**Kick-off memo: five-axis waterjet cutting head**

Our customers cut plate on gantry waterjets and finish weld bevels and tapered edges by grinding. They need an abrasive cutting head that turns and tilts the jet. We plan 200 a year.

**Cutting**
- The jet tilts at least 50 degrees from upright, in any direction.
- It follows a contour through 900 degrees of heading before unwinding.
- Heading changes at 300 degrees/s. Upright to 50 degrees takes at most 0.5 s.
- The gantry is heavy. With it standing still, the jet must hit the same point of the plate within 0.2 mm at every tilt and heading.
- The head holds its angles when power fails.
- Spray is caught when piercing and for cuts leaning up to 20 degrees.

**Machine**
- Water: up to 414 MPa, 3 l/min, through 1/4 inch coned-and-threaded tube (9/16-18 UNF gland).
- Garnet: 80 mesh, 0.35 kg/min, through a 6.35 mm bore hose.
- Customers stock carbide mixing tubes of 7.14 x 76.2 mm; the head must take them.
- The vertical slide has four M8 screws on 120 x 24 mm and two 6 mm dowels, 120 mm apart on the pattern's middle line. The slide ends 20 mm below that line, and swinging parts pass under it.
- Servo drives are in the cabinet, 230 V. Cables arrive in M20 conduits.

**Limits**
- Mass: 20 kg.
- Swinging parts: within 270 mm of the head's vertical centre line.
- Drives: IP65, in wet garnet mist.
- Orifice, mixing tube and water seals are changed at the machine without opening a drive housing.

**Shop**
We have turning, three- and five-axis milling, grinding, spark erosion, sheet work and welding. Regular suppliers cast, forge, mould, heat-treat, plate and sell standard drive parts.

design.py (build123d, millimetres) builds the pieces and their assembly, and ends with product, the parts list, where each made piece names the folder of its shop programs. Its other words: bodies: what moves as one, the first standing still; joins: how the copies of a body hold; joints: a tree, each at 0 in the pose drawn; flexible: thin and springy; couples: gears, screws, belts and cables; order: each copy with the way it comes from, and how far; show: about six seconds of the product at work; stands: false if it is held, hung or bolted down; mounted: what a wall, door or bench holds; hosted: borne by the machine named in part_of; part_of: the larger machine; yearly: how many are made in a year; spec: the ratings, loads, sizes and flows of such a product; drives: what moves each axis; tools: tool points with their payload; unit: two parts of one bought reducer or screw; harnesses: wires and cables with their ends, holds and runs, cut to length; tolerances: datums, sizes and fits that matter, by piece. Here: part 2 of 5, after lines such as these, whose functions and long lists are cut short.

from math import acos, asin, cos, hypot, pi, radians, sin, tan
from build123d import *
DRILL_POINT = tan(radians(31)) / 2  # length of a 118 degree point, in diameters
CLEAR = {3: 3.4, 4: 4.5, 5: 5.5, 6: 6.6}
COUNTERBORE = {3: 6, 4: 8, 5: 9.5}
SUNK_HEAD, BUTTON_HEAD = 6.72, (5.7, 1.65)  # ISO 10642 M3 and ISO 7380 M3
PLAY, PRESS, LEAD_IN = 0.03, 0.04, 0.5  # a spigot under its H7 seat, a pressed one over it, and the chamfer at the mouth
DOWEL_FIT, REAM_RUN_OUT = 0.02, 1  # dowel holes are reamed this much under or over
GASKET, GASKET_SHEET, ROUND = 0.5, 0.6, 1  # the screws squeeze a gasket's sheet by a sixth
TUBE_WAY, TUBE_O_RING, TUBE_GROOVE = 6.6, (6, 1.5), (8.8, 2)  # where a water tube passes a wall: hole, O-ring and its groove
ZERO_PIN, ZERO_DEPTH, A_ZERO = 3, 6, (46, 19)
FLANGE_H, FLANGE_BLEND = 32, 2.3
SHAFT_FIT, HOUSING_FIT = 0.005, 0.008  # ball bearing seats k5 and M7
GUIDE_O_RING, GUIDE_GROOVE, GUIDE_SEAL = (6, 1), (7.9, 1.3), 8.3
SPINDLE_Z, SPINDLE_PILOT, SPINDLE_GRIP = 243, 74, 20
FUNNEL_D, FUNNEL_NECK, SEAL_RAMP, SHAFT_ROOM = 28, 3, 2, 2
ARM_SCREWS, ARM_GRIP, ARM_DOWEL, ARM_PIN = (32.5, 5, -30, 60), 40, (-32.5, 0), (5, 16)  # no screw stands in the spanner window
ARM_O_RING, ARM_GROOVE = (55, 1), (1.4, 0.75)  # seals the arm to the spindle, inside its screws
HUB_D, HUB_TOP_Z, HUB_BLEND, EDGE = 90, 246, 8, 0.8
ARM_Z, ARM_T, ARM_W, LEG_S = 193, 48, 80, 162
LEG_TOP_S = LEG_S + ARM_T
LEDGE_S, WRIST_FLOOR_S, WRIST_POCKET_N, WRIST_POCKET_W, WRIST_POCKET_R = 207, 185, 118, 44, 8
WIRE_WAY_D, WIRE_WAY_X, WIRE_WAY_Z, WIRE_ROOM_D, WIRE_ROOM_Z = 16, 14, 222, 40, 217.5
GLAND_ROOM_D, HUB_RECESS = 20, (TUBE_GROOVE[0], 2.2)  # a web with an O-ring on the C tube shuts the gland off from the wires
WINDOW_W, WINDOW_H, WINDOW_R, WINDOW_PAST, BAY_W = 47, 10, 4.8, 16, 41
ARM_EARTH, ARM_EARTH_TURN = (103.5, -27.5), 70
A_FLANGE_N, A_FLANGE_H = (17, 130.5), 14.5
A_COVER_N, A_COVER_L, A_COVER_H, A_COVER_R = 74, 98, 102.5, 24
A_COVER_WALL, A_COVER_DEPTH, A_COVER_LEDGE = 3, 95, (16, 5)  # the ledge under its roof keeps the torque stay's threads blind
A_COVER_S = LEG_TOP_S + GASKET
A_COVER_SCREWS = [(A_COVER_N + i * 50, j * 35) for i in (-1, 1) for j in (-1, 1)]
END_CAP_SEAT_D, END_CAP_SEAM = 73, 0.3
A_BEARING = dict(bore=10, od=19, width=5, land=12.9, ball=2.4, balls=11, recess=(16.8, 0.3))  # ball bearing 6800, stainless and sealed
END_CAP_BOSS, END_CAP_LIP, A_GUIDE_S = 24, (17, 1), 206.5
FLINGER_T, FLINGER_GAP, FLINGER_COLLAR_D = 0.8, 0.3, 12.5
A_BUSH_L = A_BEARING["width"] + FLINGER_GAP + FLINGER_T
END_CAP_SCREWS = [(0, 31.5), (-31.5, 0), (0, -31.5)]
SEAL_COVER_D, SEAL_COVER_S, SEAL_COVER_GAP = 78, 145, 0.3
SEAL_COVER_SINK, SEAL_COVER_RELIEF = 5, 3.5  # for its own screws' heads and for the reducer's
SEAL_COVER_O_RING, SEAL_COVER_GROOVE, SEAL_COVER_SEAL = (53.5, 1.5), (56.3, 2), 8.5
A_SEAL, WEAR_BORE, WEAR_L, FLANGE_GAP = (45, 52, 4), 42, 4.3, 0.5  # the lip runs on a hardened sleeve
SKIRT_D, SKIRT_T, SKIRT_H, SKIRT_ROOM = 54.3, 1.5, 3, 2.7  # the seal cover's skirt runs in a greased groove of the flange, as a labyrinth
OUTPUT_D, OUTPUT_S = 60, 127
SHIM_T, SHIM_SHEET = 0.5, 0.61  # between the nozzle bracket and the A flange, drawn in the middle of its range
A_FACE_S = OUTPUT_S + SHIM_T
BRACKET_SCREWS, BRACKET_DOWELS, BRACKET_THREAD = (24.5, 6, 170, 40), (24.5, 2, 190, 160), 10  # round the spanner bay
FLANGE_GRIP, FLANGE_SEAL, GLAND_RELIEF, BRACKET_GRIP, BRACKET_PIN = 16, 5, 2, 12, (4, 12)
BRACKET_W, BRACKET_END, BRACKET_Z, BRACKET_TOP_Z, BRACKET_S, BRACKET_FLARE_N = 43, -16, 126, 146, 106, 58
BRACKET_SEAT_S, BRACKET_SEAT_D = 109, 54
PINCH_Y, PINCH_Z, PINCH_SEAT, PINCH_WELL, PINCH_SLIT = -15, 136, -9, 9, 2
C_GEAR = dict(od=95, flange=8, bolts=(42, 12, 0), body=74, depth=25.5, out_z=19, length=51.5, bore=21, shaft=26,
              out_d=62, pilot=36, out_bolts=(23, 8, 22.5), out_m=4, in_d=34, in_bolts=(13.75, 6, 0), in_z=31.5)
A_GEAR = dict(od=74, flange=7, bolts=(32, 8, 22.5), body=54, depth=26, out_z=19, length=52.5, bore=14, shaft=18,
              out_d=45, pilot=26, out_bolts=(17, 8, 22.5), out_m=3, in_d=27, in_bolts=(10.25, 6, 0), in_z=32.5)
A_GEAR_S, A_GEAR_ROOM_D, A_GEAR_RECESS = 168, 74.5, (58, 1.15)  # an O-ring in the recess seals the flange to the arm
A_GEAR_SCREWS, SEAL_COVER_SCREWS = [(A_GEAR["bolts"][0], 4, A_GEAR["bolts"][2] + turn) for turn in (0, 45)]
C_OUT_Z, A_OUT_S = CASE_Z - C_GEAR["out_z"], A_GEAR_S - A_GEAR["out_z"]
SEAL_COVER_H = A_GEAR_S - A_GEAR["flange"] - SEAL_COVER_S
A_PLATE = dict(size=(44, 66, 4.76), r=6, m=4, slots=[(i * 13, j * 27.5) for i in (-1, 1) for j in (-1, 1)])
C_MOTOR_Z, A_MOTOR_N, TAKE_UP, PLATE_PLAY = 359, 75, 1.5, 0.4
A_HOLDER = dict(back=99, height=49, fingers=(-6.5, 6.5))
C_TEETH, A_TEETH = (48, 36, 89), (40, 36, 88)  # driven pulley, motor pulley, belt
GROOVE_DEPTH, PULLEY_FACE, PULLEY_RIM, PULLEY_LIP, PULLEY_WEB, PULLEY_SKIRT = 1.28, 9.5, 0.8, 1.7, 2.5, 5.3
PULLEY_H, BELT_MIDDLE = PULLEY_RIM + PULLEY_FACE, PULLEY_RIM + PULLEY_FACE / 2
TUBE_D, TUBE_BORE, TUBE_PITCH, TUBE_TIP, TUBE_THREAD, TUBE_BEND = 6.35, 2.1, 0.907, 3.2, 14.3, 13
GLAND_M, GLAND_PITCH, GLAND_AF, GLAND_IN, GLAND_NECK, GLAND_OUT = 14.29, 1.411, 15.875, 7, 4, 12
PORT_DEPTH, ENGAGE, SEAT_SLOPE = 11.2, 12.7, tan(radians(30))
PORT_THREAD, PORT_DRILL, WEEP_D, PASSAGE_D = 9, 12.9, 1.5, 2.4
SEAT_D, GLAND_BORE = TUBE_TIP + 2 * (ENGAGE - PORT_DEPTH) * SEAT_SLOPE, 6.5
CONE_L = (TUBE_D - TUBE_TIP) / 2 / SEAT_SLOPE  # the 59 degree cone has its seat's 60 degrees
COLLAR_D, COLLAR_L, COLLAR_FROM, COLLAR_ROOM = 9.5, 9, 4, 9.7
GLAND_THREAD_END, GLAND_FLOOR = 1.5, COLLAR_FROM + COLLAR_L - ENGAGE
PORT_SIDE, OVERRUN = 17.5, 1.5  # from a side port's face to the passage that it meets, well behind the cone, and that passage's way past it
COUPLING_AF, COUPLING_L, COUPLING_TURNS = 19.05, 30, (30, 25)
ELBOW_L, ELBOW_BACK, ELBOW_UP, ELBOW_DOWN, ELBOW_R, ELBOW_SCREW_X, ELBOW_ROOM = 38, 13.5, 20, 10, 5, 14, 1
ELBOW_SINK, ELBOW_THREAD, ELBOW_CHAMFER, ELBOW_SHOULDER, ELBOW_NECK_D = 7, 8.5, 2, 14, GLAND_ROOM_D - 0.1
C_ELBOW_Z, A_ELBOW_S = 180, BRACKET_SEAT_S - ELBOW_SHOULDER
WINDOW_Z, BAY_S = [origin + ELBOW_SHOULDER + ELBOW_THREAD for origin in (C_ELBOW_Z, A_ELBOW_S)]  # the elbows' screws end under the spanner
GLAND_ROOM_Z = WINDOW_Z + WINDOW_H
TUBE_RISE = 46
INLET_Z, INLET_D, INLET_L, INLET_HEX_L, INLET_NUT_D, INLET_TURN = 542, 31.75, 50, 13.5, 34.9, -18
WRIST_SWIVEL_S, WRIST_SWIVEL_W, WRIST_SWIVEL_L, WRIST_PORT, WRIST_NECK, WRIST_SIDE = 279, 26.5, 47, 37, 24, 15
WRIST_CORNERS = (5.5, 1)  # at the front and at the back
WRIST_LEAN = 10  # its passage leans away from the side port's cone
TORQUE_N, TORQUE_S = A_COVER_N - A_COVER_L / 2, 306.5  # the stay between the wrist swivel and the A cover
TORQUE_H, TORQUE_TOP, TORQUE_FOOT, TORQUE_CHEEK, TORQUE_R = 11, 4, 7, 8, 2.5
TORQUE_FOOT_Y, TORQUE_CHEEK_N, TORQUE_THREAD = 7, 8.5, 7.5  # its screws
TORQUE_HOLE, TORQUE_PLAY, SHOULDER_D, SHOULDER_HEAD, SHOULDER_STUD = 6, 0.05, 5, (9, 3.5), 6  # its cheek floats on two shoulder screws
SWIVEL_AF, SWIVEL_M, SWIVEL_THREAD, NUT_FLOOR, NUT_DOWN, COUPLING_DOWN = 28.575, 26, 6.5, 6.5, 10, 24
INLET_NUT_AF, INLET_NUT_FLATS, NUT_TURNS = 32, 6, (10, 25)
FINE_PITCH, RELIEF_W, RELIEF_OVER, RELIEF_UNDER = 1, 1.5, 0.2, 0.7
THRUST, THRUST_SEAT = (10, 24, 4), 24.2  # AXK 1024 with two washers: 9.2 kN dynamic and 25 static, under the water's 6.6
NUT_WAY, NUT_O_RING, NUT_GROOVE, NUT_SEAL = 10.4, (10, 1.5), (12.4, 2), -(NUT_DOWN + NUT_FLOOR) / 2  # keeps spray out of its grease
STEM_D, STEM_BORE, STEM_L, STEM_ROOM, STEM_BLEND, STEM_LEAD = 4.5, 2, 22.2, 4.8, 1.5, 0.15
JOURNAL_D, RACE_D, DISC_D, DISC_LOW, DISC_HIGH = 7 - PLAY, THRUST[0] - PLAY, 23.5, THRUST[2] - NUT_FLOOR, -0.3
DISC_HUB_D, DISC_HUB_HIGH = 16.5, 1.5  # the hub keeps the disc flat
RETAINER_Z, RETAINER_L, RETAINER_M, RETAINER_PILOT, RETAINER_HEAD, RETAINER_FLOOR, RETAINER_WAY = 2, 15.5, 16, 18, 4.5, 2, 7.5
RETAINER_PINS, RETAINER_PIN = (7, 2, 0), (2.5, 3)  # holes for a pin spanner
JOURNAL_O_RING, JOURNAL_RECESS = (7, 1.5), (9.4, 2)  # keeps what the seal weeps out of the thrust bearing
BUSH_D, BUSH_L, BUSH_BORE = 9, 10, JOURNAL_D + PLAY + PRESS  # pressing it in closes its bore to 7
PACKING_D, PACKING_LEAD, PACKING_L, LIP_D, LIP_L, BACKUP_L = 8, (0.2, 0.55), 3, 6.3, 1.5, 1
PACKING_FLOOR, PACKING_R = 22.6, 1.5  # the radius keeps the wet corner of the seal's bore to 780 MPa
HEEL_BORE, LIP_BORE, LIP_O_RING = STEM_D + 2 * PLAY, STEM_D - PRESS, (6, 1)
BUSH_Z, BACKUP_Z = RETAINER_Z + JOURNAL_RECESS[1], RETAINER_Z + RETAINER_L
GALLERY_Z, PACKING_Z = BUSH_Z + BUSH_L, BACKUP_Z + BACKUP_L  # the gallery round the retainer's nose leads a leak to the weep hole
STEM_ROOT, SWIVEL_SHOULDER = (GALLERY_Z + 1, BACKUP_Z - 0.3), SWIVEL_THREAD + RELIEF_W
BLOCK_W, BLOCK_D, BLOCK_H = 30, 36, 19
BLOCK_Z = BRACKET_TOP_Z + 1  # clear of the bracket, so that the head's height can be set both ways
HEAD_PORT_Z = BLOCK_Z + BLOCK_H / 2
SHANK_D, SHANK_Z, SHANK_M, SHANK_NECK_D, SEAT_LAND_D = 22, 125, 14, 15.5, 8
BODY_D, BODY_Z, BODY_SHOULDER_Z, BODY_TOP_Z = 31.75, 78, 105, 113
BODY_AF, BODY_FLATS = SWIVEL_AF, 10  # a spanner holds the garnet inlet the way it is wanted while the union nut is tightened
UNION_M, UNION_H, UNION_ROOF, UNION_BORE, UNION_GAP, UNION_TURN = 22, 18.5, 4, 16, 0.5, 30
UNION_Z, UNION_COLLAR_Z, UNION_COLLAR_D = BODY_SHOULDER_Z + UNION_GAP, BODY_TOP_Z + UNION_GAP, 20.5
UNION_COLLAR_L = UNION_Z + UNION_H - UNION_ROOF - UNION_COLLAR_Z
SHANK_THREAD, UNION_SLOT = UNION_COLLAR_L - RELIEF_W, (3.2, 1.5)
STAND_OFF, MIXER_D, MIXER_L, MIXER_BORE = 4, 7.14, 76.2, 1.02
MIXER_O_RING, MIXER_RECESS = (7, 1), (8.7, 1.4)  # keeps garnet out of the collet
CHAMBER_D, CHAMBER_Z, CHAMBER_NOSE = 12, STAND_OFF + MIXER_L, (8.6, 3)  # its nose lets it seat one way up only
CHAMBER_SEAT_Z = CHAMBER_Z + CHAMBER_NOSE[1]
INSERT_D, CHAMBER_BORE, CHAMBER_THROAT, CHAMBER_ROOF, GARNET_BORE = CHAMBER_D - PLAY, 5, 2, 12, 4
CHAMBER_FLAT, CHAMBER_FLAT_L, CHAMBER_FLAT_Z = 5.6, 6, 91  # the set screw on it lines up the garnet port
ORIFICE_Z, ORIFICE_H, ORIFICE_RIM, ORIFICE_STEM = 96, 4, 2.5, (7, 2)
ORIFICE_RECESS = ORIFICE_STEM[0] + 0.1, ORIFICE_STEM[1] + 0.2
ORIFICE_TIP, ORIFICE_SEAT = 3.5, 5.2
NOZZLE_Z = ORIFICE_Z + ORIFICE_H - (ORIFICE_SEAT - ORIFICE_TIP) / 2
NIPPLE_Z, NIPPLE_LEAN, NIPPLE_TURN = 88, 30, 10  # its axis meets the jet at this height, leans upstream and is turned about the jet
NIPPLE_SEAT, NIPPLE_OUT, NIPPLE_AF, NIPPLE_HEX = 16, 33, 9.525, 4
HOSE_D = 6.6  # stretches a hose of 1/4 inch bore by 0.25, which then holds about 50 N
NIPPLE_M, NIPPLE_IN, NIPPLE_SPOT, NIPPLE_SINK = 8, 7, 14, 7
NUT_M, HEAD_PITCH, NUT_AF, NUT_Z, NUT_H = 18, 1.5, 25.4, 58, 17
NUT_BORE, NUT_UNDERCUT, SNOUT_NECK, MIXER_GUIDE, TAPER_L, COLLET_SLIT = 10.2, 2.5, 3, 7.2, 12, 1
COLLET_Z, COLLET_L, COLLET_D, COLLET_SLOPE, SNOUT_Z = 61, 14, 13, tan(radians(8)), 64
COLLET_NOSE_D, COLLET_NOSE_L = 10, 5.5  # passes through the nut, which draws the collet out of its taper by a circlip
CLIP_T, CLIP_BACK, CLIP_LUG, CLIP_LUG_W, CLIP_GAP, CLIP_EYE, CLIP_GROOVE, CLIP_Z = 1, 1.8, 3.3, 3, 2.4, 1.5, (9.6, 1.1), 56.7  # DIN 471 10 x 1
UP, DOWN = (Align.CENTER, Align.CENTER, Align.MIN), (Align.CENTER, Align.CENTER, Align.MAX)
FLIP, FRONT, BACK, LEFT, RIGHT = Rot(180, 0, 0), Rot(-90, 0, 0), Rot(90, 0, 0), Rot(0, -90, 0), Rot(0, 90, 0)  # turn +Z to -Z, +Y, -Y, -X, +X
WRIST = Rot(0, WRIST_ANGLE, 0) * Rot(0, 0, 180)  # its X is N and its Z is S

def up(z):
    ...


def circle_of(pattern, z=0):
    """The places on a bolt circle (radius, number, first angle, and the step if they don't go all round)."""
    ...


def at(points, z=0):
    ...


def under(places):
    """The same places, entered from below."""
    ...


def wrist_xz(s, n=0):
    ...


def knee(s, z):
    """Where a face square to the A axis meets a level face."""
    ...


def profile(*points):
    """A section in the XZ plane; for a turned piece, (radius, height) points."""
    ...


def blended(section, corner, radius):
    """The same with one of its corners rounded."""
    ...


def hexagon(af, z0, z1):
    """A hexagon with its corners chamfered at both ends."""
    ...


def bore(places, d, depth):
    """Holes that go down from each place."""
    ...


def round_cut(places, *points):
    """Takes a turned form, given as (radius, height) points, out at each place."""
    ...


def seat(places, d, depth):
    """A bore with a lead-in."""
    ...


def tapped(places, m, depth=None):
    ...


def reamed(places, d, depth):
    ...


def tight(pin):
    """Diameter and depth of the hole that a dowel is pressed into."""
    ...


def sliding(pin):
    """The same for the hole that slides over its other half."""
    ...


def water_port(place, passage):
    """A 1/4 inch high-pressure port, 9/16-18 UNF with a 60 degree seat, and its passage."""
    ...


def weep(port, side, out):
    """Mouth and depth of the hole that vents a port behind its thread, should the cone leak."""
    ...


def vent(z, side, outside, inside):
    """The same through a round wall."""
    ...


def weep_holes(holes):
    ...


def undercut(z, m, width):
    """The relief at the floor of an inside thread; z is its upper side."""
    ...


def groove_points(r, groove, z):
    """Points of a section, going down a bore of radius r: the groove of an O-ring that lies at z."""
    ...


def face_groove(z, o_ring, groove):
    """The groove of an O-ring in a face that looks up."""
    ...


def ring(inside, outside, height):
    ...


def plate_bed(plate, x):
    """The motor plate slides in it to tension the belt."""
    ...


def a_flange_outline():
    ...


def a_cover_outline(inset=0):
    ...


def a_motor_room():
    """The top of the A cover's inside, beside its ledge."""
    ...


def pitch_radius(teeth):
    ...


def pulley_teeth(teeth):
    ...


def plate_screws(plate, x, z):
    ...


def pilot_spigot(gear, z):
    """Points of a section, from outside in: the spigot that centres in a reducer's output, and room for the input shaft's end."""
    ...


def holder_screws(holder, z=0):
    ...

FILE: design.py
def driven_pulley(teeth, gear):
    with BuildPart() as pulley:
        Cylinder(pitch_radius(teeth) + PULLEY_LIP, PULLEY_RIM, align=UP)
        extrude(up(PULLEY_RIM) * pulley_teeth(teeth), PULLEY_FACE)
        seat([FLIP], gear["in_d"], PULLEY_SKIRT)  # centres on the reducer's input, H7
        bore([up(PULLEY_H)], gear["in_d"] + 1, PULLEY_H - PULLEY_SKIRT - PULLEY_WEB)
        Hole(gear["bore"] / 2)
        bore(circle_of(gear["in_bolts"], PULLEY_H), CLEAR[3], PULLEY_H)
    return pulley.part


def make_c_pulley():
    return driven_pulley(C_TEETH[0], C_GEAR)


def make_a_pulley():
    return driven_pulley(A_TEETH[0], A_GEAR)


# ======== Arm and wrist

def elbow_outline(room=0):
    with BuildSketch() as outline:
        with Locations((0, (PORT_SIDE - ELBOW_BACK) / 2)):
            RectangleRounded(ELBOW_L + room, PORT_SIDE + ELBOW_BACK + room, ELBOW_R)
    return outline.sketch


def elbow_screws(z):
    return [Pos(i * ELBOW_SCREW_X, 0, z) for i in (-1, 1)]


def spanner_window():
    """In the arm's hub, seen from the back; its X runs up the C axis."""
    with BuildSketch() as window:
        with Locations((WINDOW_Z + WINDOW_H / 2, 0)):
            RectangleRounded(WINDOW_H, WINDOW_W, WINDOW_R)
    return window.sketch


def spanner_bay():
    """In the nozzle bracket's hub, open to the back."""
    with BuildSketch() as bay:
        with Locations((0, OUTPUT_D / 4)):
            SlotCenterToCenter(OUTPUT_D / 2, BAY_W, rotation=90)
    return bay.sketch


def wrist_pocket():
    with BuildSketch() as pocket:
        with Locations((WRIST_POCKET_N / 2, 0)):
            RectangleRounded(WRIST_POCKET_N, WRIST_POCKET_W, WRIST_POCKET_R)
    return pocket.sketch


def shoulder_chamfers():
    """Their sections, as (y, z) points, on both sides of the arm's top."""
    half, top = ARM_W / 2, ARM_Z + ARM_T
    section = (half - 2 * LEAD_IN, top + LEAD_IN), (half + LEAD_IN, top + LEAD_IN), (half + LEAD_IN, top - 2 * LEAD_IN)
    return [[(j * y, z) for y, z in section] for j in (-1, 1)]


def on_wrist(places):
    return [WRIST * place for place in places]


LEAD_BRACKET = WRIST * up(WRIST_FLOOR_S) * Rot(0, 0, -90)
WIRE_WAY_L = knee(LEG_TOP_S, WIRE_WAY_Z - WIRE_WAY_D / 2)[0] - WIRE_WAY_X
WIRE_WAY = Pos(WIRE_WAY_X + WIRE_WAY_L, 0, WIRE_WAY_Z) * RIGHT
HUB_TURN = acos((ARM_W / 2 + HUB_BLEND) / (HUB_D / 2 + HUB_BLEND))
SHOULDER_X = (HUB_D / 2 + HUB_BLEND) * sin(HUB_TURN), knee(LEG_TOP_S, ARM_Z + ARM_T)[0] + EDGE  # from the hub's blend to past the crest


def make_arm():
    """Its origin is the cutting point, where its two bores' axes cross."""
    top, elbow = ARM_Z + ARM_T, C_ELBOW_Z + ELBOW_SHOULDER
    with BuildPart() as arm:
        extrude(profile((0, ARM_Z), knee(LEG_S, ARM_Z), wrist_xz(LEG_S), wrist_xz(LEG_TOP_S), knee(LEG_TOP_S, top), (0, top)), ARM_W / 2, both=True)
        with Locations(WRIST * up(LEG_S)):
            Cylinder(ARM_W / 2, ARM_T, align=UP)
        with BuildSketch(Plane.XY.offset(ARM_Z)) as hub:
            Circle(HUB_D / 2)
            Rectangle(HUB_D / 2, ARM_W, align=(Align.MIN, Align.CENTER))
            fillet(hub.vertices().filter_by_position(Axis.X, 1, HUB_D / 2 - 1), HUB_BLEND)
        extrude(amount=ARM_T)
        with Locations(up(top)):
            Cylinder(HUB_D / 2, HUB_TOP_Z - top, align=UP)
        underside = [face for face in arm.faces().filter_by(GeomType.PLANE) if face.normal_at().Z < -0.5]
        chamfer([edge for face in underside for edge in face.edges() if edge not in face.edges().filter_by(Axis.Y)], EDGE)
        joint = arm.faces().filter_by(Plane(WRIST)).sort_by(WRIST.z_axis)[-1].edges()
        chamfer(joint - joint.filter_by(Axis.Y), LEAD_IN)
        chamfer(arm.edges().group_by(Axis.Z)[-1], LEAD_IN)
        with BuildSketch(Plane.YZ.offset(SHOULDER_X[0])):
            for section in shoulder_chamfers():
                Polygon(*section, align=None)
        extrude(amount=SHOULDER_X[1] - SHOULDER_X[0], dir=(1, 0, 0), mode=Mode.SUBTRACT)
        # Hub: spindle register H7, wire chamber, the gland's room with its spanner window, elbow pocket
        seat([up(HUB_TOP_Z)], SPINDLE_PILOT, HUB_TOP_Z - SPINDLE_Z)
        bore([up(SPINDLE_Z)], WIRE_ROOM_D, SPINDLE_Z - WIRE_ROOM_Z)
        bore([up(ARM_Z) * FLIP], GLAND_ROOM_D, GLAND_ROOM_Z - ARM_Z)
        seat([up(GLAND_ROOM_Z) * FLIP], *HUB_RECESS)
        bore([up(WIRE_ROOM_Z)], TUBE_WAY, WIRE_ROOM_Z - GLAND_ROOM_Z)
        extrude(up(ARM_Z) * elbow_outline(ELBOW_ROOM), elbow - ARM_Z, mode=Mode.SUBTRACT)
        extrude(Plane.ZX.offset(WINDOW_PAST) * spanner_window(), -HUB_D, mode=Mode.SUBTRACT)
        mouth = arm.edges(Select.LAST).filter_by_position(Axis.Y, -HUB_D, -ARM_W / 3)
        chamfer(mouth - mouth.filter_by(Axis.Z), LEAD_IN)
        bore(under(elbow_screws(elbow)), 4, ELBOW_THREAD)
        face_groove(SPINDLE_Z, ARM_O_RING, ARM_GROOVE)
        bore(circle_of(ARM_SCREWS, SPINDLE_Z), CLEAR[5], SPINDLE_Z - ARM_Z)
        bore(under(circle_of(ARM_SCREWS, ARM_Z)), COUNTERBORE[5], SPINDLE_Z - ARM_GRIP - ARM_Z)
        bore([Pos(*ARM_DOWEL, SPINDLE_Z)], *sliding(ARM_PIN))
        round_cut([WIRE_WAY], (0, 0), (WIRE_WAY_D / 2, 0), (WIRE_WAY_D / 2, -WIRE_WAY_L), (0, -WIRE_WAY_L - DRILL_POINT * WIRE_WAY_D))
        # Leg: seats H7 for the reducer and the end cap, belt pocket, the motor plate's bed
        bore([WRIST * up(A_GEAR_S)], A_GEAR_ROOM_D, A_GEAR_S - LEG_S)
        bore([WRIST * up(A_GEAR_S) * FLIP], A_GEAR["body"], ARM_T)
        bore([WRIST * up(A_GEAR_S) * FLIP], *A_GEAR_RECESS)
        bore([WRIST * up(LEG_TOP_S)], END_CAP_SEAT_D, LEG_TOP_S - LEDGE_S)
        extrude(WRIST * up(WRIST_FLOOR_S) * wrist_pocket(), ARM_T, mode=Mode.SUBTRACT)
        extrude(WRIST * up(LEDGE_S) * plate_bed(A_PLATE, A_MOTOR_N), ARM_T, mode=Mode.SUBTRACT)
        tapped(on_wrist(under(circle_of(A_GEAR["bolts"], A_GEAR_S)) + at(END_CAP_SCREWS, LEDGE_S)), 3)
        tapped([LEAD_BRACKET * place for place in holder_screws(A_HOLDER)], 3)
        tapped(on_wrist(plate_screws(A_PLATE, A_MOTOR_N, LEDGE_S) + at([ARM_EARTH], LEG_TOP_S)), 4)
        tapped(on_wrist(at(A_COVER_SCREWS, LEG_TOP_S)), 5)
        bore(on_wrist(under(at([A_ZERO], LEG_S))), ZERO_PIN, ZERO_DEPTH)  # H7
    return arm.part


def foot_screws(n, s):
    """Where the torque stay is screwed to the A cover."""
    return [Pos(n, j * TORQUE_FOOT_Y, s) * LEFT for j in (-1, 1)]


def cheek_screws(out, s):
    """The same for the wrist swivel, so far out from its back."""
    return [Pos(i * TORQUE_CHEEK_N, WRIST_SWIVEL_W / 2 + out, s) * FRONT for i in (-1, 1)]


def make_a_cover():
    with BuildPart() as cover:
        extrude(a_cover_outline(), A_COVER_H)
        fillet(cover.edges().group_by(Axis.Z)[-1], ROUND)
        with Locations((A_COVER_N, 0)):  # the blend runs out over the flange's sides
            Box(2 * A_COVER_L, 2 * ARM_W, A_FLANGE_H, align=UP)
        fillet(cover.faces().filter_by(Plane.XY).sort_by(Axis.Z)[1].inner_wires()[0].edges(), FLANGE_BLEND)
        extrude(a_flange_outline(), A_COVER_H, mode=Mode.INTERSECT)
        extrude(a_cover_outline(A_COVER_WALL), A_COVER_DEPTH - A_COVER_LEDGE[1], mode=Mode.SUBTRACT)
        extrude(a_motor_room(), A_COVER_DEPTH, mode=Mode.SUBTRACT)
        bore(at(A_COVER_SCREWS, A_FLANGE_H), CLEAR[5], A_FLANGE_H)
        tapped(foot_screws(TORQUE_N, TORQUE_S - A_COVER_S), 4)
    return cover.part


def torque_stay_outline(inside_r=TORQUE_R):
    half, foot = WRIST_SWIVEL_W / 2, TORQUE_N - TORQUE_FOOT
    back = half + TORQUE_CHEEK - TORQUE_PLAY
    with BuildSketch() as outline:
        Polygon((foot, -half), (TORQUE_N, -half), (TORQUE_N, back), (-half, back), (-half, half), (foot, half), align=None)
        inner, *outer = outline.vertices().sort_by_distance((foot, half, 0))
        fillet(outer, ROUND)
        fillet(outline.vertices().sort_by_distance(inner)[0], inside_r)
    return outline.sketch


def make_torque_stay():
    """Takes the wrist swivel's drag into the A cover, so that the drag bends no water tube.
    The swivel can still slide along its cheek, and so follows the tubes as they warm up."""
    with BuildPart() as stay:
        extrude(up(TORQUE_TOP) * torque_stay_outline(), -TORQUE_H)
        bore(foot_screws(TORQUE_N - TORQUE_FOOT, 0), CLEAR[4], TORQUE_FOOT)
        bore(cheek_screws(TORQUE_CHEEK, 0), TORQUE_HOLE, TORQUE_CHEEK)
    return stay.part


def make_a_gasket():
    with BuildPart() as gasket:
        extrude(a_flange_outline(), GASKET_SHEET)
        extrude(a_cover_outline(A_COVER_WALL), GASKET_SHEET, mode=Mode.SUBTRACT)
        bore(under(at(A_COVER_SCREWS)), CLEAR[5], GASKET_SHEET)
    return gasket.part


def make_a_end_cap():
    """Its rim centres it in the arm, and is bedded in silicone sealant."""
    t, r, boss, lip = LEG_TOP_S - LEDGE_S, (END_CAP_SEAT_D - PLAY) / 2, END_CAP_BOSS / 2, END_CAP_LIP[0] / 2
    low, high = A_GUIDE_S - END_CAP_LIP[1] - LEDGE_S, A_GUIDE_S + A_BEARING["width"] - LEDGE_S
    with BuildPart() as cap:
        revolve(profile((lip, low), (boss, low), (boss, 0), (r - END_CAP_SEAM, 0), (r, END_CAP_SEAM), (r, t - END_CAP_SEAM), (r - END_CAP_SEAM, t),
                        (boss, t), (boss, high), (lip, high)), Axis.Z)
        seat([up(high)], A_BEARING["od"] - HOUSING_FIT, A_BEARING["width"])  # for the A tube's bearing
        with Locations(*at(END_CAP_SCREWS, t)):
            CounterSinkHole(CLEAR[3] / 2, SUNK_HEAD / 2, counter_sink_angle=90)
    return cap.part


def make_a_guide_bush():
    """Turns with the A tube and seals on it. Its flinger covers the bearing, over a gap that is packed with grease."""
    inside, r, collar, rim = GLAND_BORE / 2, (A_BEARING["bore"] + SHAFT_FIT) / 2, FLINGER_COLLAR_D / 2, END_CAP_BOSS / 2
    h, top, lead = A_BEARING["width"], A_BUSH_L, LEAD_IN / 2
    with BuildPart() as bush:
        revolve(profile((inside + lead, 0), (r - lead, 0), (r, LEAD_IN), (r, h), (collar, h), (collar, top - FLINGER_T), (rim, top - FLINGER_T), (rim, top),
                        (inside + lead, top), (inside, top - lead), *groove_points(inside, GUIDE_GROOVE, top / 2), (inside, lead)), Axis.Z)
    return bush.part


def skirt_points(width, z, depth):
    """Points of a section, going outward along a face at z: the labyrinth's skirt, or its groove."""
    inner, outer = (SKIRT_D - width) / 2, (SKIRT_D + width) / 2
    return (inner, z), (inner, z - depth), (outer, z - depth), (outer, z)


def make_a_seal_cover():
    r, rim, seal = SEAL_COVER_D / 2, LEG_S - SEAL_COVER_S - SEAL_COVER_GAP, A_SEAL[1] / 2
    h, flange, body = SEAL_COVER_H, A_GEAR["od"] / 2, A_GEAR["body"] / 2
    with BuildPart() as cover:
        # It centres on the reducer's body, H7, and seals on it with an O-ring
        revolve(profile(*skirt_points(SKIRT_T, 0, SKIRT_H), (r - ROUND, 0), (r, ROUND), (r, rim), (flange, rim), (flange, h),
                        (body + LEAD_IN, h), (body, h - LEAD_IN), *groove_points(body, SEAL_COVER_GROOVE, SEAL_COVER_SEAL), (body, A_SEAL[2] + LEAD_IN),
                        (seal, A_SEAL[2] + LEAD_IN), (seal, 0.8)), Axis.Z)
        bore(circle_of(A_GEAR_SCREWS, h), COUNTERBORE[3], SEAL_COVER_RELIEF)
        bore(circle_of(SEAL_COVER_SCREWS, h), CLEAR[3], h)
        bore(under(circle_of(SEAL_COVER_SCREWS)), COUNTERBORE[3], SEAL_COVER_SINK)
    return cover.part


def make_wear_sleeve():  # hardened and ground
    inside, r = WEAR_BORE / 2, A_SEAL[0] / 2
    with BuildPart() as sleeve:
        revolve(profile((inside + 0.3, 0), (r, 0), (r, WEAR_L - 1.2), (r - LEAD_IN, WEAR_L), (inside, WEAR_L), (inside, 0.3)), Axis.Z)
    return sleeve.part


def make_a_flange():
    """The wear sleeve is pressed on its neck. The reducer's screws go in with sealant under their heads."""
    r, h, neck = OUTPUT_D / 2, A_OUT_S - A_FACE_S, (WEAR_BORE + PRESS) / 2
    step, inside, room, edge = SEAL_COVER_S - A_FACE_S - FLANGE_GAP, TUBE_WAY / 2, GLAND_ROOM_D / 2, EDGE - SHIM_T
    with BuildPart() as flange:
        # An O-ring on the A tube keeps spray out of the reducer's bore
        revolve(profile((inside, GLAND_RELIEF), (room, GLAND_RELIEF), (room, 0), (r - edge, 0), (r, edge), (r, step),
                        *skirt_points(SKIRT_ROOM, step, SKIRT_H)[::-1], (neck, step), (neck, h - LEAD_IN), (neck - LEAD_IN, h),
                        *pilot_spigot(A_GEAR, h), (inside, h - SHAFT_ROOM), *groove_points(inside, TUBE_GROOVE, FLANGE_SEAL)), Axis.Z)
        bore(circle_of(A_GEAR["out_bolts"], h), CLEAR[3], h)
        bore(under(circle_of(A_GEAR["out_bolts"])), COUNTERBORE[3], h - FLANGE_GRIP)
        tapped(under(circle_of(BRACKET_SCREWS)), 4, BRACKET_THREAD)
        reamed(under(circle_of(BRACKET_DOWELS)), *tight(BRACKET_PIN))
    return flange.part


def make_bracket_shim():
    """Sets the bracket along the A axis, so that the upright jet lies on the C axis.
    It is cut from the next thicker sheet and lapped to suit each head."""
    with BuildPart() as shim:
        Cylinder(OUTPUT_D / 2 - EDGE, SHIM_T, align=UP)
        bore([up(SHIM_T)], BAY_W, SHIM_T)
        bore(circle_of(BRACKET_SCREWS, SHIM_T) + circle_of(BRACKET_DOWELS, SHIM_T), CLEAR[4], SHIM_T)
    return shim.part


BRACKET_REACH = hypot(BRACKET_FLARE_N, BRACKET_W / 2)
BRACKET_TOUCH = asin(BRACKET_W / 2 / BRACKET_REACH) + acos(OUTPUT_D / 2 / BRACKET_REACH)  # where the flanks leave the hub
PINCH = Pos(BRACKET_END, PINCH_Y, PINCH_Z) * LEFT


def make_nozzle_bracket():
    """Its origin is the cutting point, where the A axis crosses the clamp's bore."""
    r, half, touch = OUTPUT_D / 2, BRACKET_W / 2, BRACKET_TOUCH
    with BuildPart() as bracket:
        extrude(profile((BRACKET_END, BRACKET_Z), knee(BRACKET_S, BRACKET_Z), wrist_xz(BRACKET_S, BRACKET_FLARE_N),
                        wrist_xz(OUTPUT_S, BRACKET_FLARE_N), knee(OUTPUT_S, BRACKET_TOP_Z), (BRACKET_END, BRACKET_TOP_Z)), half, both=True)
        with BuildSketch(Plane(WRIST * up(BRACKET_S))):
            with BuildLine():
                hub = ThreePointArc((r * cos(touch), r * sin(touch)), (-r, 0), (r * cos(touch), -r * sin(touch)))
                Polyline(hub @ 1, (BRACKET_FLARE_N, -half), (BRACKET_FLARE_N, half), hub @ 0)
            make_face()
        extrude(amount=OUTPUT_S - BRACKET_S)
        broad = [face for face in bracket.faces().filter_by(GeomType.PLANE) if abs(face.normal_at().Y) < 0.5]
        knees = bracket.edges().filter_by(Axis.Y).filter_by_position(Axis.X, 0, OUTPUT_S)
        chamfer([edge for edge in bracket.edges() if edge not in knees and any(edge in face.edges() for face in broad)], EDGE)
        # Pinch clamp for the nozzle body, slit toward the back
        seat([up(BRACKET_TOP_Z)], SHANK_D, BRACKET_TOP_Z - BRACKET_Z)  # H7
        with Locations((0, -half, PINCH_Z)):
            Box(PINCH_SLIT, BRACKET_W, BRACKET_TOP_Z - BRACKET_Z, mode=Mode.SUBTRACT)
        bore([PINCH], PINCH_WELL, PINCH_SEAT - BRACKET_END)
        bore([PINCH], CLEAR[5], -BRACKET_END)
        tapped([PINCH * up(BRACKET_END)], 5)
        # Hub: seat for the elbow, a spanner bay for each of its glands, screws, dowels and the zero pin's hole
        bore([WRIST * up(OUTPUT_S)], GLAND_ROOM_D, OUTPUT_S - BRACKET_S)
        bore([WRIST * up(BRACKET_SEAT_S)], BRACKET_SEAT_D, BRACKET_SEAT_S - BRACKET_S)
        extrude(WRIST * up(BAY_S) * spanner_bay(), OUTPUT_S - BAY_S, mode=Mode.SUBTRACT)
        extrude(WRIST * up(BRACKET_S) * spanner_bay(), BRACKET_SEAT_S - BRACKET_S, mode=Mode.SUBTRACT)
        bore(on_wrist(circle_of(BRACKET_SCREWS, OUTPUT_S)), CLEAR[4], OUTPUT_S - BRACKET_S)
        bore(on_wrist(under(circle_of(BRACKET_SCREWS, BRACKET_S))), COUNTERBORE[4], OUTPUT_S - BRACKET_GRIP - BRACKET_S)
        bore(on_wrist(elbow_screws(OUTPUT_S)), 4, OUTPUT_S - BRACKET_S)
        bore(on_wrist(circle_of(BRACKET_DOWELS, OUTPUT_S)), *sliding(BRACKET_PIN))
        bore(on_wrist(at([A_ZERO], OUTPUT_S)), ZERO_PIN, OUTPUT_S - BRACKET_S)  # H7
    return bracket.part


# ======== Water line

COUPLING_PORTS, ELBOW_PORTS = [up(0), up(-COUPLING_L) * FLIP], [up(ELBOW_UP), FRONT * up(PORT_SIDE)]
WRIST_INLET, NOZZLE_INLET = up(WRIST_PORT) * BACK * up(WRIST_SIDE), up(HEAD_PORT_Z - NOZZLE_Z) * BACK * up(PORT_SIDE)
WRIST_PASSAGE, WRIST_PASSAGE_L = up(STEM_L) * Rot(-WRIST_LEAN, 0, 0) * FLIP, (WRIST_PORT - STEM_L) / cos(radians(WRIST_LEAN)) + OVERRUN

# Weep holes vent each room that a leak could put under pressure
COUPLING_WEEPS = [weep(port, side, COUPLING_AF / 2) for port, side in zip(COUPLING_PORTS, (BACK, FRONT))]
ELBOW_WEEPS = [weep(ELBOW_PORTS[0], BACK, ELBOW_BACK), weep(ELBOW_PORTS[1], FRONT, ELBOW_DOWN)]
INLET_WEEPS = [weep(up(INLET_L), BACK, SWIVEL_AF / 2), vent(GALLERY_Z + WEEP_D, BACK, INLET_D, RETAINER_M)]
WRIST_WEEPS = [weep(WRIST_INLET, RIGHT, WRIST_SWIVEL_W / 2), vent(GALLERY_Z + WEEP_D, FRONT, WRIST_SWIVEL_W, RETAINER_M)]

RETAINER_WEEPS = [vent(GALLERY_Z - RETAINER_Z + LEAD_IN, BACK, RETAINER_M, RETAINER_WAY)]
ORIFICE_WEEPS = [vent(ORIFICE_Z + ORIFICE_RIM - BODY_Z + WEEP_D / 2, BACK, BODY_D, CHAMBER_D)]
NOZZLE_WEEPS = [weep(NOZZLE_INLET, RIGHT, BLOCK_W / 2)]


def make_gland():
    """Its origin lies on the face of the port."""
    r = GLAND_M / 2
    with BuildPart() as gland:
        add(hexagon(GLAND_AF, GLAND_NECK, GLAND_OUT))
        revolve(profile((0, -GLAND_IN), (r - 1, -GLAND_IN), (r, 1 - GLAND_IN), (r, GLAND_THREAD_END), (r - 1, GLAND_THREAD_END),
                        (r - 1, GLAND_NECK), (0, GLAND_NECK)), Axis.Z)
        Hole(GLAND_BORE / 2)
        bore([up(GLAND_FLOOR)], COLLAR_ROOM, COLLAR_L)
    return gland.part


def make_collar():  # 1/4-28 UNF left hand
    return ring(TUBE_D, COLLAR_D, COLLAR_L)


def make_coupling():
    with BuildPart() as coupling:
        add(hexagon(COUPLING_AF, -COUPLING_L, 0))
        for port in COUPLING_PORTS:
            water_port(port, COUPLING_L / 2)
        weep_holes(COUPLING_WEEPS)
    return coupling.part


def make_elbow():
    """Its origin is where the two passages meet. Its neck centres it on the axis, and lifts the gland above the screws."""
    with BuildPart() as elbow:
        extrude(up(-ELBOW_DOWN) * elbow_outline(), ELBOW_DOWN + ELBOW_SHOULDER)
        chamfer(elbow.edges().group_by(Axis.Z)[0], ELBOW_CHAMFER)
        Cylinder(ELBOW_NECK_D / 2, ELBOW_UP, align=UP)
        chamfer(elbow.edges().group_by(Axis.Z)[-1], LEAD_IN)
        water_port(ELBOW_PORTS[0], ELBOW_UP + OVERRUN)
        water_port(ELBOW_PORTS[1], PORT_SIDE + OVERRUN)
        weep_holes(ELBOW_WEEPS)
        bore(under(elbow_screws(-ELBOW_DOWN)), CLEAR[4], ELBOW_DOWN + ELBOW_SHOULDER)
        bore(under(elbow_screws(-ELBOW_DOWN)), COUNTERBORE[4], ELBOW_SINK)
    return elbow.part


def straight_tube(length):
    r = TUBE_D / 2
    with BuildPart() as tube:
        revolve(profile((TUBE_BORE / 2, 0), (TUBE_TIP / 2, 0), (r, CONE_L), (r, length - CONE_L), (TUBE_TIP / 2, length), (TUBE_BORE / 2, length)), Axis.Z)
    return tube.part


def bent_tube(span, drop=0):
    """A U with coned ends: the first stands on z = 0, the second lies lower by drop."""
    r, high = TUBE_D / 2, TUBE_RISE - PORT_SIDE + ENGAGE
    with BuildPart() as cone:
        revolve(profile((TUBE_TIP / 2, 0), (r + 1, 0), (r + 1, CONE_L + 1 / SEAT_SLOPE)), Axis.Z)
    with BuildPart() as tube:
        with BuildLine(Plane.XZ):
            FilletPolyline((0, 0), (0, high), (span, high), (span, -drop), radius=TUBE_BEND)
        with BuildSketch():
            Circle(r)
            Circle(TUBE_BORE / 2, mode=Mode.SUBTRACT)
        sweep()
        with Locations((0, 0, 0), (span, 0, -drop)):
            add(cone.part, mode=Mode.SUBTRACT)
    return tube.part


def tube_tip(x, z, side):
    return Vector(x, side * (PORT_SIDE - ENGAGE), z)


C_TUBE_Z, A_TUBE_S = C_ELBOW_Z + ELBOW_UP - ENGAGE, A_ELBOW_S + ELBOW_UP - ENGAGE
C_TUBE_L = INLET_Z - COUPLING_DOWN - COUPLING_L + ENGAGE - C_TUBE_Z
A_TUBE_L = WRIST_SWIVEL_S - COUPLING_DOWN - COUPLING_L + ENGAGE - A_TUBE_S
OUTER_TIPS = tube_tip(0, C_ELBOW_Z, 1), tube_tip(*wrist_xz(WRIST_SWIVEL_S + WRIST_PORT), 1)
HEAD_TIPS = tube_tip(*wrist_xz(A_ELBOW_S), -1), tube_tip(0, HEAD_PORT_Z, -1)
OUTER_SPAN, HEAD_SPAN = [(b - a).length for a, b in (OUTER_TIPS, HEAD_TIPS)]
OUTER_DROP = PORT_SIDE - WRIST_SIDE


def make_c_tube():
    return straight_tube(C_TUBE_L)


def make_a_tube():  # a length of its own, coupled to the wrist swivel's spindle: as one shaft they are too slender to turn
    return straight_tube(A_TUBE_L)


def make_outer_tube():
    return bent_tube(OUTER_SPAN, OUTER_DROP)


def make_head_tube():
    return bent_tube(HEAD_SPAN)


def seal_cavity():
    """In a swivel body: the retainer's register H7 and M16x1, the gallery, and the seal's bore with a 20 degree lead-in and a rounded floor"""
    r, (flare, lead) = PACKING_D / 2, PACKING_LEAD
    seat([FLIP], RETAINER_PILOT, RETAINER_Z + RETAINER_HEAD + LEAD_IN)
    bore([FLIP], RETAINER_M, BACKUP_Z)
    undercut(BACKUP_Z, RETAINER_M, BACKUP_Z - GALLERY_Z)
    section = profile((0, BACKUP_Z), (r + flare, BACKUP_Z), (r, BACKUP_Z + lead), (r, PACKING_FLOOR), (0, PACKING_FLOOR))
    revolve(blended(section, (r, PACKING_FLOOR), PACKING_R), Axis.Z, mode=Mode.SUBTRACT)


def fine_thread(m, start, end, lead):
    """Points of a section, going up: an outside thread with a chamfer at its start and the relief past its end."""
    r, way = m / 2, 1 if end > start else -1
    return [(r - lead, start), (r, start + way * lead), (r, end), (r - RELIEF_UNDER, end), (r - RELIEF_UNDER, end + way * RELIEF_W)][::way]


def swivel_thread():
    return profile((0, 0), *fine_thread(SWIVEL_M, 0, SWIVEL_THREAD, 0.3), (0, SWIVEL_SHOULDER))


def make_inlet_swivel_body():
    with BuildPart() as body:
        with Locations(up(SWIVEL_SHOULDER)):
            Cylinder(INLET_D / 2, INLET_L - SWIVEL_SHOULDER, align=UP)
        chamfer(body.edges().filter_by(GeomType.CIRCLE), EDGE)
        with BuildSketch(Plane.XY.offset(INLET_L)):
            Circle(INLET_D)
            RegularPolygon(SWIVEL_AF / 2, 6, major_radius=False, mode=Mode.SUBTRACT)
        extrude(amount=-INLET_HEX_L, mode=Mode.SUBTRACT)
        revolve(swivel_thread(), Axis.Z)
        seal_cavity()
        water_port(up(INLET_L), INLET_L - STEM_L)
        weep_holes(INLET_WEEPS)
    return body.part


def wrist_swivel_outline():
    half = WRIST_SWIVEL_W / 2
    with BuildSketch() as outline:
        with Locations((0, (half - WRIST_SIDE) / 2)):
            Rectangle(WRIST_SWIVEL_W, half + WRIST_SIDE)
        for side, radius in zip((0, -1), WRIST_CORNERS):
            fillet(outline.vertices().group_by(Axis.Y)[side], radius)
    return outline.sketch


def make_wrist_swivel_body():
    with BuildPart() as body:
        extrude(up(WRIST_NECK) * wrist_swivel_outline(), WRIST_SWIVEL_L - WRIST_NECK)
        chamfer(body.edges().group_by(Axis.Z)[-1], LEAD_IN)
        with Locations(up(SWIVEL_SHOULDER)):
            Cylinder(SWIVEL_M / 2, WRIST_NECK - SWIVEL_SHOULDER, align=UP)
        revolve(swivel_thread(), Axis.Z)
        seal_cavity()
        bore([WRIST_PASSAGE], PASSAGE_D, WRIST_PASSAGE_L)
        water_port(WRIST_INLET, PORT_SIDE)
        weep_holes(WRIST_WEEPS)
        tapped(cheek_screws(0, TORQUE_S - WRIST_SWIVEL_S), 4, TORQUE_THREAD)
    return body.part


def nut_cavity():
    """In a swivel nut: M26x1, the shoulder that meets the body's end, the thrust bearing's seat and an O-ring's groove"""
    r = NUT_WAY / 2
    bore([up(SWIVEL_THREAD)], SWIVEL_M, SWIVEL_THREAD)
    undercut(RELIEF_W, SWIVEL_M, RELIEF_W)
    bore([up(0)], THRUST_SEAT, NUT_FLOOR)
    round_cut([up(0)], (0, 0), (r, 0), *groove_points(r, NUT_GROOVE, NUT_SEAL), (r, -NUT_DOWN), (0, -NUT_DOWN))


def make_inlet_swivel_nut():
    with BuildPart() as nut:
        with Locations(up(-NUT_DOWN)):
            Cylinder(INLET_NUT_D / 2, NUT_DOWN + SWIVEL_THREAD, align=UP)
        chamfer(nut.edges().filter_by(GeomType.CIRCLE), EDGE)
        with BuildSketch(Plane.XY.offset(-NUT_DOWN)):  # spanner flats
            Circle(INLET_NUT_D)
            RegularPolygon(INLET_NUT_AF / 2, 6, major_radius=False, mode=Mode.SUBTRACT)
        extrude(amount=INLET_NUT_FLATS, mode=Mode.SUBTRACT)
        nut_cavity()
    return nut.part


def make_wrist_swivel_nut():
    with BuildPart() as nut:
        add(hexagon(SWIVEL_AF, -NUT_DOWN, SWIVEL_THREAD))
        nut_cavity()
    return nut.part


def make_swivel_spindle():
    """Water and seal press the stem from outside, and it swells to the journal one wall thickness behind them, which holds it together there.
    So its bore sees 890 MPa at full pressure and drag, where a long tube of the stem's section would see 1050."""
    tip, r, race, journal, stem, hub = -COUPLING_DOWN - ENGAGE, TUBE_D / 2, RACE_D / 2, JOURNAL_D / 2, STEM_D / 2, DISC_HUB_D / 2
    section = profile((STEM_BORE / 2, tip), (TUBE_TIP / 2, tip), (r, tip + CONE_L), (r, -NUT_DOWN - LEAD_IN), (race - LEAD_IN, -NUT_DOWN - LEAD_IN),
                      (race, 1 - NUT_DOWN), (race, DISC_LOW), (DISC_D / 2, DISC_LOW), (DISC_D / 2, DISC_HIGH), (hub, DISC_HIGH),
                      (hub, DISC_HUB_HIGH - LEAD_IN), (hub - LEAD_IN, DISC_HUB_HIGH), (journal, DISC_HUB_HIGH), (journal, STEM_ROOT[0]),
                      (stem, STEM_ROOT[1]), (stem, STEM_L - LEAD_IN), (stem - STEM_LEAD, STEM_L), (STEM_BORE / 2, STEM_L))
    with BuildPart() as spindle:
        revolve(blended(section, (stem, STEM_ROOT[1]), STEM_BLEND), Axis.Z)
    return spindle.part


def make_swivel_bush():
    inside, r = BUSH_BORE / 2, (BUSH_D + PRESS) / 2
    with BuildPart() as bush:
        revolve(profile((inside, 0), (r, 0), (r, BUSH_L - LEAD_IN), (r - 0.2, BUSH_L), (inside, BUSH_L)), Axis.Z)
    return bush.part


def make_seal_retainer():
    """Its head centres in the body, so that its bush holds the stem true in the seal. The M16x1 goes in with sealant."""
    r, m, nose, way = (RETAINER_PILOT - DOWEL_FIT) / 2, RETAINER_M / 2, GALLERY_Z - RETAINER_Z, RETAINER_WAY / 2
    recess, bush = JOURNAL_RECESS[0] / 2, BUSH_Z - RETAINER_Z
    with BuildPart() as retainer:
        revolve(profile((recess + 0.2, 0), (r - LEAD_IN, 0), (r, LEAD_IN), (r, RETAINER_HEAD),
                        *fine_thread(RETAINER_M, nose, RETAINER_HEAD + RELIEF_W, RELIEF_UNDER), (m - RELIEF_UNDER, RETAINER_L), (STEM_ROOM / 2, RETAINER_L),
                        (way, RETAINER_L - RETAINER_FLOOR), (way, nose), (BUSH_D / 2, nose), (BUSH_D / 2, bush), (recess, bush), (recess, LEAD_IN)), Axis.Z)
        bore(under(circle_of(RETAINER_PINS)), *RETAINER_PIN)
        weep_holes(RETAINER_WEEPS)
    return retainer.part


def make_backup_ring():
    return ring(HEEL_BORE, PACKING_D - DOWEL_FIT, BACKUP_L)


def make_swivel_seal():
    """The lip tapers onto the stem, and an O-ring presses it there until the water does. The water presses the heel on too, so it is short."""
    inside, r, lip, heel = HEEL_BORE / 2, PACKING_D / 2, LIP_D / 2, PACKING_L - LIP_L
    with BuildPart() as seal:
        revolve(profile((inside, 0), (r, 0), (r, heel), (lip, heel), (lip, PACKING_L), (LIP_BORE / 2, PACKING_L), (inside, heel)), Axis.Z)
    return seal.part


# ======== Cutting head

def block_outline():
    """A round with four flats, drawn out toward the back for its port"""
    back = PORT_SIDE - BLOCK_W / 2
    with BuildSketch() as outline:
        with Locations((0, -back / 2)):
            SlotCenterToCenter(back, BLOCK_D, rotation=90)
            Rectangle(BLOCK_W, BLOCK_W + back, mode=Mode.INTERSECT)
    return outline.sketch


def make_nozzle_body():
    """The inlet block and the straight passage under it; its origin is the mouth of the orifice's seat."""
    r, stop, pilot, mouth = (SHANK_D - PLAY) / 2, SHANK_NECK_D / 2, INSERT_D / 2, ORIFICE_SEAT / 2
    collar, shoulder, neck = [z - NOZZLE_Z for z in (UNION_COLLAR_Z, SHANK_Z, BLOCK_Z)]
    with BuildPart() as body:
        extrude(up(neck) * block_outline(), BLOCK_H)
        chamfer(body.edges().group_by(Axis.Z)[-1], ROUND)
        # The seat, the pilot that keeps the abrasive body in line, M14x1 left hand and a stop for the collar, and the shank for the clamp
        revolve(profile((0, mouth), (mouth, 0), (SEAT_LAND_D / 2, 0), (pilot, 1), (pilot, collar),
                        *fine_thread(SHANK_M, collar, collar + SHANK_THREAD, RELIEF_UNDER), (stop, collar + UNION_COLLAR_L),
                        (stop, shoulder), (r - LEAD_IN, shoulder), (r, shoulder + LEAD_IN), (r, neck), (0, neck)), Axis.Z)
        bore([FLIP], PASSAGE_D, HEAD_PORT_Z - NOZZLE_Z + OVERRUN)
        water_port(NOZZLE_INLET, PORT_SIDE)
        weep_holes(NOZZLE_WEEPS)
    return body.part


def make_union_collar():  # M14x1 left hand
    """A tubular key with two pegs reaches its slots inside the union nut, and tightens it against the nozzle body's stop."""
    with BuildPart() as collar:
        add(ring(SHANK_M, UNION_COLLAR_D, UNION_COLLAR_L))
        Box(2 * UNION_COLLAR_D, *UNION_SLOT, align=UP, mode=Mode.SUBTRACT)
    return collar.part


def make_union_nut():
    """Hangs on the collar and draws the abrasive body up without turning it."""
    depth = UNION_H - UNION_ROOF
    with BuildPart() as nut:
        add(hexagon(BODY_AF, 0, UNION_H))
        bore([FLIP], UNION_M, depth)  # M22x1
        undercut(depth, UNION_M, NUT_UNDERCUT)
        Hole(UNION_BORE / 2)
    return nut.part


GARNET_WAY = up(NIPPLE_Z) * FRONT * Rot(NIPPLE_LEAN, 0, 0)  # its Z runs from the jet out through the nipple
NIPPLE_PORT = up(-BODY_Z) * GARNET_WAY * up(NIPPLE_SEAT)
CHAMBER_SCREW = up(CHAMBER_FLAT_Z - BODY_Z) * BACK * up(BODY_D / 2)


def make_abrasive_body():
    r, m, chamber, guide = BODY_D / 2, NUT_M / 2, CHAMBER_D / 2, MIXER_GUIDE / 2
    snout, floor, shoulder, h = [z - BODY_Z for z in (SNOUT_Z, CHAMBER_SEAT_Z, BODY_SHOULDER_Z, BODY_TOP_Z)]
    mouth = COLLET_D / 2 - (SNOUT_Z - COLLET_Z) * COLLET_SLOPE
    with BuildPart() as body:
        # M22x1 on its neck. Inside, from the top: one bore H7 for pilot, orifice and chamber, the mixing tube's guide, the collet's taper
        revolve(profile((mouth, snout), (m - 1, snout), (m, snout + 1), (m, -SNOUT_NECK), (m - 1, -SNOUT_NECK), (m - 1, 0), (r - 2, 0), (r, 2),
                        (r, shoulder - 1), (r - 1, shoulder), *fine_thread(UNION_M, h, shoulder + RELIEF_W, RELIEF_UNDER),
                        (chamber + LEAD_IN, h), (chamber, h - LEAD_IN), (chamber, floor), (guide, floor), (guide, snout + TAPER_L),
                        (mouth - TAPER_L * COLLET_SLOPE, snout + TAPER_L)), Axis.Z)
        bore([up(floor)], MIXER_RECESS[0], CHAMBER_NOSE[1] + MIXER_RECESS[1])
        with BuildSketch(Plane.XY.offset(shoulder)):  # spanner flats
            Circle(BODY_D)
            Rectangle(BODY_AF, BODY_D + 2, mode=Mode.SUBTRACT)
        extrude(amount=-BODY_FLATS, mode=Mode.SUBTRACT)
        bore([NIPPLE_PORT * up(NIPPLE_SINK)], NIPPLE_SPOT, NIPPLE_SINK)
        bore([NIPPLE_PORT], NIPPLE_M, NIPPLE_SEAT)  # M8x1
        bore([CHAMBER_SCREW], 4, r)
        weep_holes(ORIFICE_WEEPS)
    return body.part


GARNET_DEPTH = NIPPLE_SEAT - NIPPLE_IN
GARNET_PORT = up(-CHAMBER_Z) * GARNET_WAY * up(GARNET_DEPTH)


def make_mixing_chamber():  # eroded and ground from a sintered carbide blank
    r, nose, step, h = INSERT_D / 2, CHAMBER_NOSE[0] / 2, CHAMBER_NOSE[1], ORIFICE_Z - CHAMBER_Z
    with BuildPart() as chamber:
        revolve(profile((0, 0), (nose, 0), (nose, step), (r - 0.3, step), (r, step + 0.3), (r, h - 0.3), (r - 0.3, h), (0, h)), Axis.Z)
        bore([FLIP], CHAMBER_BORE, CHAMBER_ROOF)
        bore([up(h)], *ORIFICE_RECESS)
        Hole(CHAMBER_THROAT / 2)
        bore([GARNET_PORT], GARNET_BORE, GARNET_DEPTH)
        with Locations(up(CHAMBER_FLAT_Z - CHAMBER_Z) * BACK * up(CHAMBER_FLAT)):
            Box(INSERT_D, CHAMBER_FLAT_L, INSERT_D, align=UP, mode=Mode.SUBTRACT)
    return chamber.part


def make_abrasive_nipple():
    """M8x1 into the body; the machine's garnet hose is pushed on its 1/4 inch spigot."""
    inner, outer, r = -NIPPLE_IN, NIPPLE_OUT - NIPPLE_SEAT, HOSE_D / 2
    with BuildPart() as nipple:
        add(hexagon(NIPPLE_AF, 0, NIPPLE_HEX))
        revolve(profile((0, inner), *fine_thread(NIPPLE_M, inner, -RELIEF_W, RELIEF_UNDER), (r, NIPPLE_HEX), (r, outer - 1.5), (r - LEAD_IN, outer),
                        (0, outer)), Axis.Z)
        Hole(GARNET_BORE / 2)
    return nipple.part


def make_collet():  # for a 7.14 mixing tube
    r, nose = COLLET_D / 2, COLLET_NOSE_D / 2
    with BuildPart() as collet:
        revolve(profile((0, COLLET_L), (r - COLLET_L * COLLET_SLOPE, COLLET_L), (r, 0), (nose, 0),
                        *groove_points(nose, CLIP_GROOVE, CLIP_Z + CLIP_GROOVE[1] / 2 - COLLET_Z), (nose, -COLLET_NOSE_L), (0, -COLLET_NOSE_L)), Axis.Z)
        Hole(MIXER_D / 2)
        Box(COLLET_D, COLLET_SLIT, 2 * COLLET_L, align=(Align.MIN, Align.CENTER, Align.CENTER), mode=Mode.SUBTRACT)
    return collet.part


def make_collet_nut():
    with BuildPart() as nut:
        add(hexagon(NUT_AF, 0, NUT_H))
        bore([up(NUT_H)], NUT_M, NUT_Z + NUT_H - COLLET_Z)  # M18x1.5
        undercut(COLLET_Z - NUT_Z + NUT_UNDERCUT, NUT_M, NUT_UNDERCUT)
        Hole(NUT_BORE / 2)
    return nut.part
